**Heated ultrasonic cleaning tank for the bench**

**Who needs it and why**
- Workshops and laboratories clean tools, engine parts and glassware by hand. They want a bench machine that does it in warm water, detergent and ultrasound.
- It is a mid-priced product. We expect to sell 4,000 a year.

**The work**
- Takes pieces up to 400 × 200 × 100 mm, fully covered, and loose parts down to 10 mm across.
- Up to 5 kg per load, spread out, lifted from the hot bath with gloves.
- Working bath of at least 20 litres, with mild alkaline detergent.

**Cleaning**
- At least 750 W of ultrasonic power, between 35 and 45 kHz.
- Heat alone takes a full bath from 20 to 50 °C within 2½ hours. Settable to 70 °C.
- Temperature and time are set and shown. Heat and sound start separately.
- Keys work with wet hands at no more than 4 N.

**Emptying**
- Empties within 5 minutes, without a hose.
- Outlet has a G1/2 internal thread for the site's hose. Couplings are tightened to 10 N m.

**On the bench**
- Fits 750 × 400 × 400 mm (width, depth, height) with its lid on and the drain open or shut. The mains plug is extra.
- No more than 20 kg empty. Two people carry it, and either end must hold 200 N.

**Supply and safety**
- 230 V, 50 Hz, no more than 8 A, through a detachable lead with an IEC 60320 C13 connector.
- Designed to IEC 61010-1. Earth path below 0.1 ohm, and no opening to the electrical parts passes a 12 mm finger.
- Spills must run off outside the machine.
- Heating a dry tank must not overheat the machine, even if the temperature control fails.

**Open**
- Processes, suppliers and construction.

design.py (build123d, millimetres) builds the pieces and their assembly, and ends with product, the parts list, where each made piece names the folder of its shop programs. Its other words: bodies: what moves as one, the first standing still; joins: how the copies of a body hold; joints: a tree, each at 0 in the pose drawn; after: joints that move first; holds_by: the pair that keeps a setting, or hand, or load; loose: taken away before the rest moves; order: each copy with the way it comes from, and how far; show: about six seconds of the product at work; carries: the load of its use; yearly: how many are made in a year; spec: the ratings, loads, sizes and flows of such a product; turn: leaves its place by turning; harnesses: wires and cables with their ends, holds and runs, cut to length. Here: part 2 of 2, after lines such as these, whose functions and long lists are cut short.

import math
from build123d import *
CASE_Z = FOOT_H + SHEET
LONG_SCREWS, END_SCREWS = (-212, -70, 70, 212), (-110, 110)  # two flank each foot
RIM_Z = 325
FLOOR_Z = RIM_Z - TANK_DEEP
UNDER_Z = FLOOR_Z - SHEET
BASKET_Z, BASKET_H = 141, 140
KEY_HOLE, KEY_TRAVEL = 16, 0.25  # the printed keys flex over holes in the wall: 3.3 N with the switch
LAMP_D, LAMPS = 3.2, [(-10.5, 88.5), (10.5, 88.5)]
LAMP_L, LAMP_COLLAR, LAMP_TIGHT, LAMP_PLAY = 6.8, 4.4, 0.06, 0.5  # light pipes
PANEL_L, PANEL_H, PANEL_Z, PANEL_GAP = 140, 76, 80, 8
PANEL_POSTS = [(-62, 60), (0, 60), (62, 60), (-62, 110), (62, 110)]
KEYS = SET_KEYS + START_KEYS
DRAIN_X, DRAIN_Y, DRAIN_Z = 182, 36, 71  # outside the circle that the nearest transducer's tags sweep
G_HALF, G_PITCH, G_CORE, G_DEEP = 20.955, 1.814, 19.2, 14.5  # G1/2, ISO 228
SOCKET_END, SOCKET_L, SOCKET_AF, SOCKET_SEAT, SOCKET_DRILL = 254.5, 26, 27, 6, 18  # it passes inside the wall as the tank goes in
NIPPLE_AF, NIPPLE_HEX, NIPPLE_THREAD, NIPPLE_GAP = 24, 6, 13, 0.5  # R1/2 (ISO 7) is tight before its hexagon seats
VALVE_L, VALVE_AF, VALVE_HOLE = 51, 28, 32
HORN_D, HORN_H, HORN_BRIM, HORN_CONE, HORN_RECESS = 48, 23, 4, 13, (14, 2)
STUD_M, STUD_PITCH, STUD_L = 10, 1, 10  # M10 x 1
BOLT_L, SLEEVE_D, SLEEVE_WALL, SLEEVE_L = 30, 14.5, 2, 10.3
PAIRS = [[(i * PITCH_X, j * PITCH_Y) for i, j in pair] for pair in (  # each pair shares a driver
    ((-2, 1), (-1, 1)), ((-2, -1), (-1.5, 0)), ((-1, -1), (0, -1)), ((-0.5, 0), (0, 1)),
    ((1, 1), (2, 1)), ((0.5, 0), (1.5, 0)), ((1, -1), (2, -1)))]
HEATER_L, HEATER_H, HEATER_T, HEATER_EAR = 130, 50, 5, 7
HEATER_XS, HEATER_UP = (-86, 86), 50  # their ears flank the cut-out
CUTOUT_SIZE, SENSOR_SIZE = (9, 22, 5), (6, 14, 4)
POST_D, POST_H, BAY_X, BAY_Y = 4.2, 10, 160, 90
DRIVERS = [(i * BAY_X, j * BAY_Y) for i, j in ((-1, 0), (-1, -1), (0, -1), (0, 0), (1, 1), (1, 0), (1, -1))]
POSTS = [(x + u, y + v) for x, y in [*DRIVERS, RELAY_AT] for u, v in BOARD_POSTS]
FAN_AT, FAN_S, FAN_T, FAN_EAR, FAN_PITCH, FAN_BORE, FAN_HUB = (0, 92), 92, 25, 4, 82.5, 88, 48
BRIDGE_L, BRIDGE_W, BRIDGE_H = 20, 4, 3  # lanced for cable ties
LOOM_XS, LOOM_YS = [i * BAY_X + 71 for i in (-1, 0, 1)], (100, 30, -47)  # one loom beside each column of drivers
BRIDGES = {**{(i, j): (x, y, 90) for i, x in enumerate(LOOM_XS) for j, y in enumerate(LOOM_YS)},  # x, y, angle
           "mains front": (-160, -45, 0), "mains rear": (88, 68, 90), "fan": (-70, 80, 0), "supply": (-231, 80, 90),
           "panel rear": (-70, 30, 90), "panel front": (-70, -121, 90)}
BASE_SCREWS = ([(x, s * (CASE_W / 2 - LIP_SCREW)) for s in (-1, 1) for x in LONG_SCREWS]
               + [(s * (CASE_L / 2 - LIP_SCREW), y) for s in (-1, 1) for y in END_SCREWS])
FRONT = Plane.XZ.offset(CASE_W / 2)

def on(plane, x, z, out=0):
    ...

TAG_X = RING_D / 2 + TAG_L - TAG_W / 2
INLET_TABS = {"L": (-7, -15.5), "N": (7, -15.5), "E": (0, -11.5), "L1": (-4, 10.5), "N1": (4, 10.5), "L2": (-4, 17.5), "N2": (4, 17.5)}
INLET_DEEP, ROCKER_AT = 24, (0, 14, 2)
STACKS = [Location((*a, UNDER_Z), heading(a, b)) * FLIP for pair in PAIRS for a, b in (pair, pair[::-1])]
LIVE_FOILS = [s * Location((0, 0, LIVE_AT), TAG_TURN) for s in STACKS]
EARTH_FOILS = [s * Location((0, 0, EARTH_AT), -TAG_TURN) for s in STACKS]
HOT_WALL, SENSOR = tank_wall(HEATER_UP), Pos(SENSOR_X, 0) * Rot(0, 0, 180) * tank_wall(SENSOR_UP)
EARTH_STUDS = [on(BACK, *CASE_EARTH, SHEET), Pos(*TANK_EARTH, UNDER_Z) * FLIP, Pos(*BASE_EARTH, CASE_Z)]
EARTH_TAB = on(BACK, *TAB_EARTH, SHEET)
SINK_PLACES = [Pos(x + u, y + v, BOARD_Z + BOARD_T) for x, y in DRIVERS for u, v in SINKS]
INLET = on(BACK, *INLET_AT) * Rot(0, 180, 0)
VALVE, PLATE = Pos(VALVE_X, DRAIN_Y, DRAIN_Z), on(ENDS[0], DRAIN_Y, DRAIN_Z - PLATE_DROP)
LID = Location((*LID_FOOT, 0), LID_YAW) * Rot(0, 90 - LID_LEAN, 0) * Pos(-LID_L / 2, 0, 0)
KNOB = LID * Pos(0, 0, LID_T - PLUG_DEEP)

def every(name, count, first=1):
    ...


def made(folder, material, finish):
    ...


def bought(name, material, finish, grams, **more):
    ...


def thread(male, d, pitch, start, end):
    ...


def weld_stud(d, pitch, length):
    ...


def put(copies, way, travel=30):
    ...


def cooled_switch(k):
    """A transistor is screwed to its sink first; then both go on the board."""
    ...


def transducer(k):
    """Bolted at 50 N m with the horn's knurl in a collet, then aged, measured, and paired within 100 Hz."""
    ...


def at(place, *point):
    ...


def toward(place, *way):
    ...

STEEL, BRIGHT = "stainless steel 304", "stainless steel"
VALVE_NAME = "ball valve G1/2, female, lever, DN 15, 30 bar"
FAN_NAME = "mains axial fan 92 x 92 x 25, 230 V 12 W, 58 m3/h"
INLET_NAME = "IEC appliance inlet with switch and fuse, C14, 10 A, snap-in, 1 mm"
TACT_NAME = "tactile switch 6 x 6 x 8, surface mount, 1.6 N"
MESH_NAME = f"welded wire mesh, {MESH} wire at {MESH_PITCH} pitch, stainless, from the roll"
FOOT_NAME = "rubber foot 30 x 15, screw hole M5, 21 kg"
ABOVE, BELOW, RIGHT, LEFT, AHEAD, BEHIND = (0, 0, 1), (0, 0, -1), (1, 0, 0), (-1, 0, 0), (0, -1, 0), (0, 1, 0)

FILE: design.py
HOT_OUT, KNOB_OUT = toward(HOT_WALL, 0, 0, 1), toward(KNOB, 0, 0, 1)
N, SINK_N = len(STACKS), len(SINK_PLACES)
KEY_NAMES = ["warmer", "cooler", "longer", "shorter", "heat", "sound"]
RIBS, BAILS = every("Basket rib", 2), every("Basket handle", 2)
LIP_NUTS, BACK_NUTS = every("Lip nut", len(BASE_SCREWS)), every("Lip nut", len(LONG_SCREWS), len(LONG_SCREWS) + 1)
SEALS = every("Long rim seal", 2) + every("End rim seal", 2)

LID_MOVE, LID_LIFT, LID_DOWN = Pos(0, 0, RIM_Z) * LID.inverse(), 430, 200
swing = LID_MOVE.wrapped.Transformation().GetRotation()
LID_AXIS, LID_TURN = Vector(swing.X(), swing.Y(), swing.Z()).normalized(), math.degrees(swing.GetRotationAngle())
LID_WAY = Vector(0, (LID_MOVE.position - (0, 0, LID_DOWN)).dot(LID_AXIS) / LID_AXIS.Y, LID_DOWN)
chord = LID_MOVE.position - LID_WAY
LID_PIVOT = (chord + LID_AXIS.cross(chord) / math.tan(math.radians(LID_TURN / 2))) / 2


# ---- Wiring

SERVICE = 190  # the loops to the base lie along its rear edge, so that it opens like a book
TAG_LEAD = 105  # a transducer screws tight at any angle, so its leads reach round to the far side
LOOMS = [  # where each leaves the tank; its drivers from front to rear, with the length from that pair's hold to the next
    ((-132, 118), {2: 140, 1: 40}), ((44, 118), {3: 145, 4: 140}), ((200, 115), {7: 100, 6: 100, 5: 95})]


def socket(board, ref):
    return {"board": board, "ref": ref, "keyed": "label"}


def tie(bridge, **more):
    x, y, angle = BRIDGES[bridge]
    return {"tie": "Base plate-1", "at": [x, y, CASE_Z + BRIDGE_H + 3], "along": toward(Rot(0, 0, angle), 1, 0, 0), **more}


def dab(copy, point, way):
    return {"by": "glue", "on": copy, "at": point, "along": way}


def wire_end(copy, by, place, point, way, **more):
    return {"on": copy, "by": by, "at": at(place, *point), "out": toward(place, *way), **more}


def spades(*tabs):
    pins = {tab: at(INLET, *INLET_TABS[tab], -INLET_DEEP - 6) for tab in tabs}
    return {"on": "Mains inlet-1", "by": "spade 4.8", "at": [sum(c) / len(tabs) for c in zip(*pins.values())], "out": AHEAD, "pins": pins}


def transducer_loom(i):
    """Bedded in silicone on the tank between the two transducers of each pair, and tied to the base beside each driver."""
    leaves, drivers = LOOMS[i]
    holds = {"exit": dab("Tank-1", [*leaves, UNDER_Z - 3], BEHIND), **{f"tie {j}": tie((i, j), after="@base") for j in range(len(LOOM_YS))}}
    runs = [[*(stop for k, length in drivers.items() for stop in (f"pair {k}", length)), "exit"],
            {"via": ["exit", SERVICE, "tie 0"], "cover": "sleeve"}, ["tie 0", 73, "tie 1", 80, "tie 2"]]
    ends, wires = {}, []
    for k in drivers:
        (ax, ay), (bx, by) = PAIRS[k - 1]
        beside = 1 - DRIVERS[k - 1][1] // BAY_Y
        holds[f"pair {k}"] = dab("Tank-1", [(ax + bx) / 2, (ay + by) / 2, UNDER_Z - 3], BEHIND)
        ends[f"driver {k}"] = socket(f"Driver board-{k}", "J2")
        runs.append([f"tie {beside}", (65, 75, 85)[beside], f"driver {k}"])
        for net, pin, colour, first, foils in (("OUT", 1, "red", 0, LIVE_FOILS), ("RETURN", 2, "black", N, EARTH_FOILS)):
            tags = {f"{net} {j}": wire_end(f"Electrode-{first + j}", "solder", foils[j - 1], (TAG_X, 0, 0), BELOW) for j in (2 * k - 1, 2 * k)}
            ends |= tags
            runs += [[f"pair {k}", TAG_LEAD, tag] for tag in tags]
            wires += [[net, f"driver {k}.{pin}", f"{tag}.1", f"AWG24 silicone 600 V {colour}", 0.45] for tag in tags]
    return {"name": f"Transducers {i + 1}", "after": "Thermistor-1", "ends": ends, "holds": holds, "runs": runs, "wires": wires}


CHAIN = ["relay", *(f"driver {k + 1}" for k in range(len(DRIVERS)))]
HARNESSES = [
    {"name": "Switch links", "after": "Mains inlet-1", "ends": {"inlet": spades("L", "N"), "switch": spades("L1", "N1")},
     "runs": [["inlet", 45, "switch"]],
     "wires": [["L", "inlet.L", "switch.L1", "1 mm2 brown", 6], ["N", "inlet.N", "switch.N1", "1 mm2 blue", 6]]},
    {"name": "Supply", "after": "@tank", "ends": {"switch": spades("L2", "N2"), "relay": socket("Relay board-1", "J1")},
     "holds": {"tie": tie("supply", after="@base")}, "runs": [{"via": ["switch", SERVICE, "tie"], "cover": "sleeve"}, ["tie", 66, "relay"]],
     "wires": [["L", "switch.L2", "relay.1", "1 mm2 brown", 6], ["N", "switch.N2", "relay.5", "1 mm2 blue", 6]]},
    {"name": "Earth", "after": "@tank",
     "ends": {"inlet": spades("E"), "case": wire_end("Earth stud-1", "ring M4", EARTH_STUDS[0], (0, 0, 1), (0, -1, 0)),
              "tank": wire_end("Earth stud-2", "ring M4", EARTH_STUDS[1], (0, 0, 1), (0, -1, 0))},
     "runs": [["inlet", 90, "case"], ["case", 150, "tank"]],
     "wires": [["PE", "inlet.E", "case.1", "1 mm2 green-yellow"], ["PE", "case.1", "tank.1", "1 mm2 green-yellow"]]},
    {"name": "Base earth", "after": "Earth stud-3",
     "ends": {"base": wire_end("Earth stud-3", "ring M4", EARTH_STUDS[2], (0, 0, 1), BEHIND), "case": wire_end("Earth tab-1", "spade 6.3", EARTH_TAB, (0, 0, 8), ABOVE, row=RIGHT)},
     "runs": [["base", SERVICE, [-248, 90, 90], "case"]], "wires": [["PE", "base.1", "case.1", "1 mm2 green-yellow"]]},
    {"name": "Heating", "after": "Thermistor-1",
     "ends": {"relay": socket("Relay board-1", "J2"), "crimp": {"by": "splice", "at": [10, 142, UNDER_Z - 4], "along": RIGHT},
              "cut-out": wire_end("Thermal cut-out-1", "lead", HOT_WALL, (0, CUTOUT_SIZE[1] / 2, 3), (0, 1, 0), row=RIGHT, pitch=4),
              **{f"heater {k + 1}": wire_end(f"Heater-{k + 1}", "lead", HOT_WALL, (x, HEATER_H / 2, 3), (0, 1, 0), row=RIGHT, pitch=4) for k, x in enumerate(HEATER_XS)}},
     "holds": {name: dab("Tank-1", [x, 139, UNDER_Z + 2], RIGHT) for name, x in (("left", -125), ("middle", -25))},
     "runs": [{"via": via, "cover": "sleeve"} for via in (
         ["relay", SERVICE, "left", 102, "middle"], ["left", 58, "heater 1"], ["middle", 58, "cut-out"], ["middle", 126, "heater 2"], ["middle", 38, "crimp"])],
     "wires": [["HEATER", "relay.4", "cut-out.1", "AWG20 silicone brown", 2.2], ["HOT", "cut-out.2", "crimp.1", "AWG20 silicone white", 2.2],
               *[wire for k in (1, 2) for wire in (["HOT", "crimp.1", f"heater {k}.1", "AWG20 silicone white", 1.1],
                                                   ["N", f"heater {k}.2", "relay.1", "AWG20 silicone blue", 1.1])]]},
    {"name": "Driver supply", "after": "Board screw-1",
     "ends": {"relay": socket("Relay board-1", "J3"), **{name: socket(f"Driver board-{k + 1}", "J1") for k, name in enumerate(CHAIN[1:])}},
     "holds": {"front": tie("mains front"), "rear": tie("mains rear")},
     "runs": [[a, *way, b] for a, b, way in zip(CHAIN, CHAIN[1:], ([95], [120], [70, "front", 145], [130], [175, "rear", 85], [120], [120]))],
     "wires": [[net, f"{a}.{pin}", f"{b}.{pin}", f"AWG20 {colour}", 0.53 * (len(DRIVERS) - k)] for k, (a, b) in enumerate(zip(CHAIN, CHAIN[1:]))
               for net, pin, colour in (("L" if k else "DRIVERS>L", 1, "brown"), ("N", 2, "blue"))]},
    {"name": "Fan leads", "after": "Board screw-1",
     "ends": {"relay": socket("Relay board-1", "J4"), "fan": wire_end("Fan frame-1", "lead", Pos(*FAN_AT, CASE_Z), (-FAN_S / 2, 0, 3), LEFT, row=BEHIND, pitch=2)},
     "holds": {"tie": tie("fan")}, "runs": [["fan", 30, "tie", 140, "relay"]],
     "wires": [["DRIVERS", "relay.1", "fan.1", "AWG22 black", 0.06], ["N", "relay.2", "fan.2", "AWG22 black", 0.06]]},
    {"name": "Panel cable", "after": "Board screw-1", "ends": {"panel": socket("Panel board-1", "J1"), "relay": socket("Relay board-1", "J5")},
     "holds": {"rear": tie("panel rear"), "front": tie("panel front")},  # it is plugged last, at the open front edge
     "runs": [{"via": ["relay", 85, "rear", 155, "front", SERVICE, [-105, -146, 35], [-135, -146, 62], [-100, -138, 85], "panel"], "cover": "sleeve"}],
     "wires": [[net, f"relay.{k + 1}", f"panel.{k + 1}", f"AWG26 {colour}", amps]
               for k, (net, colour, amps) in enumerate((("+5V", "red", 0.3), ("GND", "black", 0.3), ("SOUND", "yellow", 0.01), ("HEAT", "white", 0.01)))]},
    {"name": "Thermistor leads", "after": "Thermistor-1",
     "ends": {"probe": wire_end("Thermistor-1", "lead", SENSOR, (0, SENSOR_SIZE[1] / 2, SENSOR_SIZE[2] / 2), (0, 1, 0), row=RIGHT, pitch=2),
              "panel": socket("Panel board-1", "J2")},
     "holds": {"wall": dab("Tank-1", at(SENSOR, 0, 50, 2), BELOW)}, "runs": [["probe", 44, "wall", 90, "panel"]],
     "wires": [["NTC", "probe.1", "panel.1", "AWG26 black", 0.001], ["GND", "probe.2", "panel.2", "AWG26 black", 0.001]]},
    *[transducer_loom(i) for i in range(len(LOOMS))],
]

product = {
    "name": "Heated ultrasonic cleaner, 30 litres",
    "yearly": 4000,
    "pieces": {
        "Housing": made("housing", STEEL, "brushed stainless steel"),
        "Back panel": made("back_panel", STEEL, "brushed stainless steel"),
        "Base plate": made("base_plate", STEEL, "brushed stainless steel"),
        "Tank": made("tank", STEEL, BRIGHT),
        "Lid": made("lid", STEEL, BRIGHT),
        "Long rim seal": made("long_rim_seal", "silicone", "grey rubber"),
        "End rim seal": made("end_rim_seal", "silicone", "grey rubber"),
        "Side handle": made("side_handle", "PA6-GF30", "black plastic"),
        "Overlay": made("overlay", "polyester film", "#171b26 plastic"),
        "Display window": made("display_window", "PC", "clear"),
        "Panel board": made("panel_board", "FR4", "green"),
        "Relay board": made("relay_board", "FR4", "green"),
        "Driver board": made("driver_board", "FR4", "green"),
        "Heat sink": made("heat_sink", "aluminium 6063-T6", "black anodised aluminium"),
        "Drain elbow": made("drain_elbow", STEEL, BRIGHT),
        "Valve plate": made("valve_plate", STEEL, BRIGHT),
        "Drain socket": {**made("drain_socket", STEEL, BRIGHT), "threads": [thread(False, G_HALF, G_PITCH, (0, 0, SOCKET_L), (0, 0, SOCKET_L - G_DEEP))]},
        "Horn": {**made("horn", "aluminium 6061-T6", "aluminium"), "threads": [thread(False, STUD_M, STUD_PITCH, (0, 0, HORN_RECESS[1]), (0, 0, HORN_H))]},
        "Piezo ring": made("piezo_ring", "ceramic PZT", "#b9b08a ceramic"),
        "Electrode": made("electrode", "brass C260", "tin"),
        "Insulating sleeve": made("insulating_sleeve", "silicone", "white rubber"),
        "Back mass": made("back_mass", "free-cutting steel 11SMnPb30", "zinc steel"),
        "Basket rim": made("basket_rim", STEEL, BRIGHT),
        "Basket rib": made("basket_rib", STEEL, BRIGHT),
        "Basket handle": made("basket_handle", STEEL, BRIGHT),
        # The mesh is sheared from the roll, and the wall wrapped round a former, with no program of their own
        "Mesh wall": bought(MESH_NAME, STEEL, BRIGHT, 360),
        "Mesh floor": bought(MESH_NAME.replace("roll", "sheet"), STEEL, BRIGHT, 220),
        "Drain nipple": bought("hexagon nipple R1/2, stainless", STEEL, BRIGHT, 45, threads=[
            thread(True, G_HALF, G_PITCH, (0, 0, s * (NIPPLE_HEX / 2 + NIPPLE_THREAD)), (0, 0, s * NIPPLE_HEX / 2)) for s in (-1, 1)]),
        "Foot cap": bought("round end cap for 4 mm rod", "rubber EPDM", "black rubber", 0.5),
        "Lid knob": bought("mushroom knob 40, M6, black", "bakelite", "black plastic", 22, threads=[thread(False, 6, 1, (0, 0, 1.5), (0, 0, 15))]),
        "Drain valve": bought(VALVE_NAME, "brass", "nickel", 170, threads=[
            thread(False, G_HALF, G_PITCH, (s * VALVE_L / 2, 0, 0), (s * (VALVE_L / 2 - G_DEEP), 0, 0)) for s in (-1, 1)]),
        "Valve lever": bought(VALVE_NAME, "steel", "blue plastic", 50),
        "Mains inlet": bought(INLET_NAME, "PA6", "black plastic", 27),
        "Mains rocker": bought(INLET_NAME, "PC", "red plastic", 1.5),
        "Fan frame": bought(FAN_NAME, "die-cast aluminium", "black paint", 167),
        "Fan rotor": bought(FAN_NAME, "PA6", "dark grey plastic", 103),
        "Fan guard": bought("wire finger guard 92 x 92", "steel", "nickel", 22),
        "Heater": bought("ceramic heating plate 230 V 250 W in an aluminium case", "aluminium", "aluminium", 90),
        "Thermal cut-out": bought("bimetal thermal cut-out 90 C, 250 V 10 A", "steel", "zinc steel", 4),
        "Thermistor": bought("NTC thermistor 10k, surface probe with leads", "copper", "black plastic", 1),
        "LED display": bought("red LED display, two digits of 10 mm, DA04-11", "epoxy", "light grey plastic", 2.5),
        "Tact switch": bought(TACT_NAME, "PA6", "black plastic", 0.25),
        "Tact button": bought(TACT_NAME, "acetal (POM)", "grey plastic", 0.03),
        "MOSFET": bought("MOSFET STF13N60M2, 600 V, TO-220F insulated", "epoxy", "black plastic", 2),
        "Foot": bought(FOOT_NAME, "rubber", "black rubber", 10),
        "Foot washer": bought(FOOT_NAME, "zinc steel", "zinc steel", 0.8),
        "Preload bolt": bought(f"socket cap screw ISO 12474 M10 x 1 x {BOLT_L}, 12.9", "alloy steel 42CrMo4", "blackened steel", 30,
                               threads=[thread(True, STUD_M, STUD_PITCH, (0, 0, 0), (0, 0, -BOLT_L))]),
        "Transducer stud": weld_stud(STUD_M, STUD_PITCH, STUD_L),  # studs are drawn as welded, their ignition tips burnt off
        "Heater stud": weld_stud(3, 0.5, 8),
        "Earth stud": weld_stud(4, 0.7, 10),
        "Knob stud": weld_stud(6, 1, 12),
        "Earth washer": bought("toothed lock washer DIN 6798 A 4.3, A2", STEEL, BRIGHT, 0.15),
        "Heater washer": bought("serrated conical lock washer 3.2 x 8 x 0.6, A2", STEEL, BRIGHT, 0.2),  # drawn pressed flat
        "Earth tab": bought("weld-on tab 6.3 x 0.8", STEEL, BRIGHT, 0.9),
        "Light pipe": bought(f"press-in light pipe {LAMP_D} x {LAMP_L}", "PC", "clear", 0.06),  # its crush ribs are drawn as a tight stem
        "Heater nut": {"bought": "ISO4032 M3"},
        "Earth nut": {"bought": "ISO4032 M4"},
        **{name: {"bought": "ISO10511 M4"} for name in ("Fan nut", "Plate nut")},
        **{name: {"bought": "ISO7045 M3x6"} for name in ("Panel screw", "Board screw", "Sink screw")},
        "Tab screw": {"bought": "ISO7045 M3x8"},
        "Base screw": {"bought": "ISO7045 M4x6"},
        "Plate screw": {"bought": "ISO7045 M4x12"},
        "Plate washer": bought("heavy washer DIN 7349 4.3 x 12 x 1.6, A2", STEEL, BRIGHT, 1.2),
        "Fan screw": {"bought": "ISO7045 M4x35"},
        "Foot screw": {"bought": "ISO7045 M5x10"},
        "Handle screw": {"bought": "TAPPING 4.2x13"},
        "Lip nut": {"bought": "CLINCH M4"},  # all clinch parts are of the hardened type for stainless sheet
        "Clinch nut": {"bought": "CLINCH M5"},
        "Board standoff": {"bought": f"STANDOFF M3x{POST_H}"},
        "Panel standoff": {"bought": f"STANDOFF M3x{PANEL_GAP}"},
    },
    "bodies": {
        "machine": ["Housing-1"],
        "basket": ["Basket rim-1", "Mesh wall-1", "Mesh floor-1", *RIBS, *BAILS, *every("Foot cap", 4)],
        "lid": ["Lid-1", "Knob stud-1", "Lid knob-1"],
        "valve": ["Valve lever-1"],
        "rocker": ["Mains rocker-1"],
        "fan": ["Fan rotor-1"],
        **{name: [f"Tact button-{k + 1}"] for k, name in enumerate(KEY_NAMES)},  # the film over them is drawn at rest
    },
    "joins": [
        ["Back panel-1", "Housing-1", "weld"],  # spot welds
        ["Drain elbow-1", "Tank-1", "weld"], ["Drain socket-1", "Drain elbow-1", "weld"],  # TIG
        *[[c, "Drain nipple-1", "glue"] for c in ("Drain socket-1", "Drain valve-1")],  # screwed, with anaerobic sealant; the taper is drawn parallel
        *[["Tank-1", c, "weld"] for c in [*every("Transducer stud", N), *every("Heater stud", 5), "Earth stud-2"]],  # stud welds
        ["Earth stud-1", "Back panel-1", "weld"], ["Earth stud-3", "Base plate-1", "weld"], ["Earth tab-1", "Back panel-1", "weld"], ["Knob stud-1", "Lid-1", "weld"],
        *[[c, "Tank-1", "glue"] for c in [*every("Horn", N), "Thermistor-1", *SEALS]],  # epoxy; silicone sealant at the rim
        # The rim trim is bonded, not squeezed, and the sealant also fills its four corners
        *[[c, "Back panel-1" if c == "Long rim seal-2" else "Housing-1", "glue"] for c in SEALS],
        ["Overlay-1", "Housing-1", "glue"], *[[c, "Overlay-1", "glue"] for c in every("Display window", 2)],
        ["Mains inlet-1", "Back panel-1", "snap"],
        *[[c, "Housing-1", "press"] for c in every("Panel standoff", len(PANEL_POSTS)) + every("Light pipe", 2)],
        *[[c, "Back panel-1" if c in BACK_NUTS else "Housing-1", "press"] for c in LIP_NUTS],
        *[[c, "Base plate-1", "press"] for c in every("Board standoff", len(POSTS)) + every("Clinch nut", 4)],
        *[[c, "Panel board-1", "solder"] for c in every("LED display", 4) + every("Tact switch", 6)],
        *[[f"MOSFET-{k + 1}", f"Driver board-{k // 2 + 1}", "solder"] for k in range(SINK_N)],
        *[[c, "Basket rim-1", "weld"] for c in [*RIBS, *BAILS, "Mesh wall-1"]],  # resistance welds
        *[[c, "Mesh wall-1", "weld"] for c in [*RIBS, *BAILS, "Mesh floor-1"]], *[[c, "Mesh floor-1", "weld"] for c in RIBS],
        *[[f"Foot cap-{k + 1}", BAILS[k // 2], "press"] for k in range(4)],  # drawn as stretched over the rod
    ],
    "joints": [
        {"name": "lid", "type": "turn-slide", "on": "machine", "moves": "lid", "at": list(LID_PIVOT), "axis": list(LID_WAY.normalized()), "about": list(LID_AXIS),
         "range": {"slide": [0, LID_LIFT], "turn": [0, LID_TURN]}, "after": {"lid.slide": LID_LIFT}, "loose": True},
        {"name": "basket", "type": "slide", "on": "machine", "moves": "basket", "at": [0, 0, BASKET_Z], "axis": ABOVE, "range": [0, 230], "loose": True},
        {"name": "drain", "type": "hinge", "on": "machine", "moves": "valve", "at": at(VALVE, 0, 0, 0), "axis": ABOVE, "range": [0, 90],
         "holds_by": ["Drain valve-1", "Valve lever-1"]},
        {"name": "power", "type": "hinge", "on": "machine", "moves": "rocker", "at": at(INLET, *ROCKER_AT), "axis": toward(INLET, 0, 1, 0), "range": [0, 18],
         "holds_by": ["Mains inlet-1", "Mains rocker-1"]},
        {"name": "fan", "type": "hinge", "on": "machine", "moves": "fan", "at": [*FAN_AT, CASE_Z], "axis": ABOVE},
        *[{"name": name, "type": "slide", "on": "machine", "moves": name, "at": at(on(FRONT, *p), 0, 0, 0), "axis": BEHIND, "range": [0, KEY_TRAVEL]}
          for name, p in zip(KEY_NAMES, KEYS)],
    ],
    "order": [
        {"group": "tank", "steps": [
            {"put": ["Tank-1"]}, put("Drain elbow-1", BELOW), put("Drain socket-1", RIGHT),
            put([*every("Transducer stud", N), "Earth stud-2"], BELOW), put(every("Heater stud", 5), HOT_OUT),
            *[step for k in range(1, N + 1) for step in (transducer(k), put(f"@transducer {k}", BELOW))],  # screwed on wet epoxy
            put([*every("Heater", 2), "Thermal cut-out-1"], HOT_OUT), put(every("Heater washer", 5), HOT_OUT), put(every("Heater nut", 5), HOT_OUT),  # on thermal paste
            put("Thermistor-1", toward(SENSOR, 0, 0, 1))]},
        {"group": "panel", "steps": [
            {"put": ["Panel board-1"]}, *[put(c, AHEAD) for c in every("LED display", 4)], put(every("Tact switch", 6) + every("Tact button", 6), AHEAD)]},
        {"group": "base", "steps": [
            {"put": ["Base plate-1"]}, put(every("Board standoff", len(POSTS)), BELOW), put(every("Clinch nut", 4), ABOVE),
            *[put(f"Earth {name}-3", ABOVE) for name in ("stud", "washer", "nut")],
            put(every("Foot", 4) + every("Foot washer", 4), BELOW), put(every("Foot screw", 4), BELOW),
            put(["Fan frame-1", "Fan rotor-1"], ABOVE), put("Fan guard-1", ABOVE), put(every("Fan screw", 4), BELOW, 50), put(every("Fan nut", 4), ABOVE),
            *[step for k in range(1, len(DRIVERS) + 1) for step in (
                {"group": f"driver {k}", "steps": [
                    {"put": [f"Driver board-{k}"]}, *cooled_switch(2 * k - 1), *cooled_switch(2 * k), put(every("Sink screw", 2, 2 * k - 1), BELOW)]},
                put(f"@driver {k}", ABOVE, 50))],
            put("Relay board-1", ABOVE, 50), put(every("Board screw", len(POSTS)), ABOVE)]},
        {"group": "basket", "steps": [
            {"put": ["Basket rim-1"]}, put("Mesh wall-1", BELOW), put("Mesh floor-1", BELOW), put(RIBS, BELOW, 160),
            put(BAILS, ABOVE, 170), put(every("Foot cap", 4), BELOW)]},
        {"group": "lid", "steps": [{"put": ["Lid-1"]}, put("Knob stud-1", KNOB_OUT), put("Lid knob-1", KNOB_OUT)]},
        {"group": "back", "steps": [{"put": ["Back panel-1"]}, put(BACK_NUTS, ABOVE, 10), put(["Earth stud-1", "Earth tab-1"], AHEAD)]},
        {"put": ["Housing-1"]}, put(every("Panel standoff", len(PANEL_POSTS)), AHEAD), put([c for c in LIP_NUTS if c not in BACK_NUTS], ABOVE, 10), put("@back", BEHIND),
        put("Side handle-1", RIGHT), put("Side handle-2", LEFT), put(every("Handle screw", 2), LEFT), put(every("Handle screw", 2, 3), RIGHT),
        put(["Mains inlet-1", "Mains rocker-1"], BEHIND, 50), put("Overlay-1", AHEAD), put(every("Light pipe", 2), BEHIND),
        put(every("Display window", 2), BEHIND), put("@panel", BEHIND), put(every("Panel screw", len(PANEL_POSTS)), BEHIND), put(SEALS, ABOVE), put("@tank", ABOVE, 280),
        put("Drain nipple-1", RIGHT),  # a spanner holds the socket from below
        {"put": ["Valve plate-1"], "path": [[0, 0, -21], [-25, 0, 0], [0, 0, -60]]}, put(every("Plate screw", 2), RIGHT),
        *[{"put": every(name, 2), "path": [[-15, 0, 0], [0, 0, -80]]} for name in ("Plate washer", "Plate nut")],
        put(["Drain valve-1", "Valve lever-1"], RIGHT),
        *[step for name in ("Earth washer", "Earth nut") for step in ({"put": [f"{name}-1"], "path": [[0, -25, 0], [0, 0, -90]]}, put(f"{name}-2", BELOW))],
        put("@base", BELOW, 100),  # it stands open on its rear edge while the looms are tied and plugged
        put(every("Base screw", len(BASE_SCREWS)), BELOW), put("@basket", ABOVE, 230), put("@lid", RIGHT, 100),
    ],
    "harnesses": HARNESSES,
    "carries": [{"on": ["Tank-1"], "newtons": 250}, {"on": RIBS, "newtons": 50}],  # the bath, and the work in the basket
    "spec": {
        "size": [628, 350, 517], "grams": 17000, "volts": 230, "watts": 1370, "hot": {"Heater-1": 120, "Heater-2": 120},
        "mates": [["Drain valve-1", "G1/2 port", at(VALVE, VALVE_L / 2, 0, 0), RIGHT]],
        "flows": [{"of": "water", "bar": 0.02, "in": [DRAIN_X, DRAIN_Y, FLOOR_Z - 3], "out": at(VALVE, VALVE_L / 2 - 3, 0, 0), "open": {"drain": 90}, "shut": {"drain": 0}, "bore": 14}],
        "loads": [{"on": "Side handle-2", "newtons": 200, "way": ABOVE}],
    },
    "show": [
        {"move": {"basket": 200}, "seconds": 0.7}, {"move": {"basket": 0}, "seconds": 0.7},
        {"move": {"lid.slide": LID_LIFT}, "seconds": 0.6}, {"move": {"lid.turn": LID_TURN}, "seconds": 0.6}, {"move": {"lid.slide": LID_WAY.length}, "seconds": 0.5},
        {"move": {"power": 18}, "seconds": 0.3}, {"light": True, "seconds": 0.5},
        {"move": {"heat": KEY_TRAVEL, "sound": KEY_TRAVEL}, "seconds": 0.2}, {"move": {"heat": 0, "sound": 0}, "seconds": 0.2},
        {"move": {"fan": 1440}, "seconds": 1.2, "steady": True},
        {"move": {"power": 0}, "seconds": 0.2}, {"light": False, "seconds": 0.1},
        {"move": {"drain": 90}, "seconds": 0.8},
    ],
}
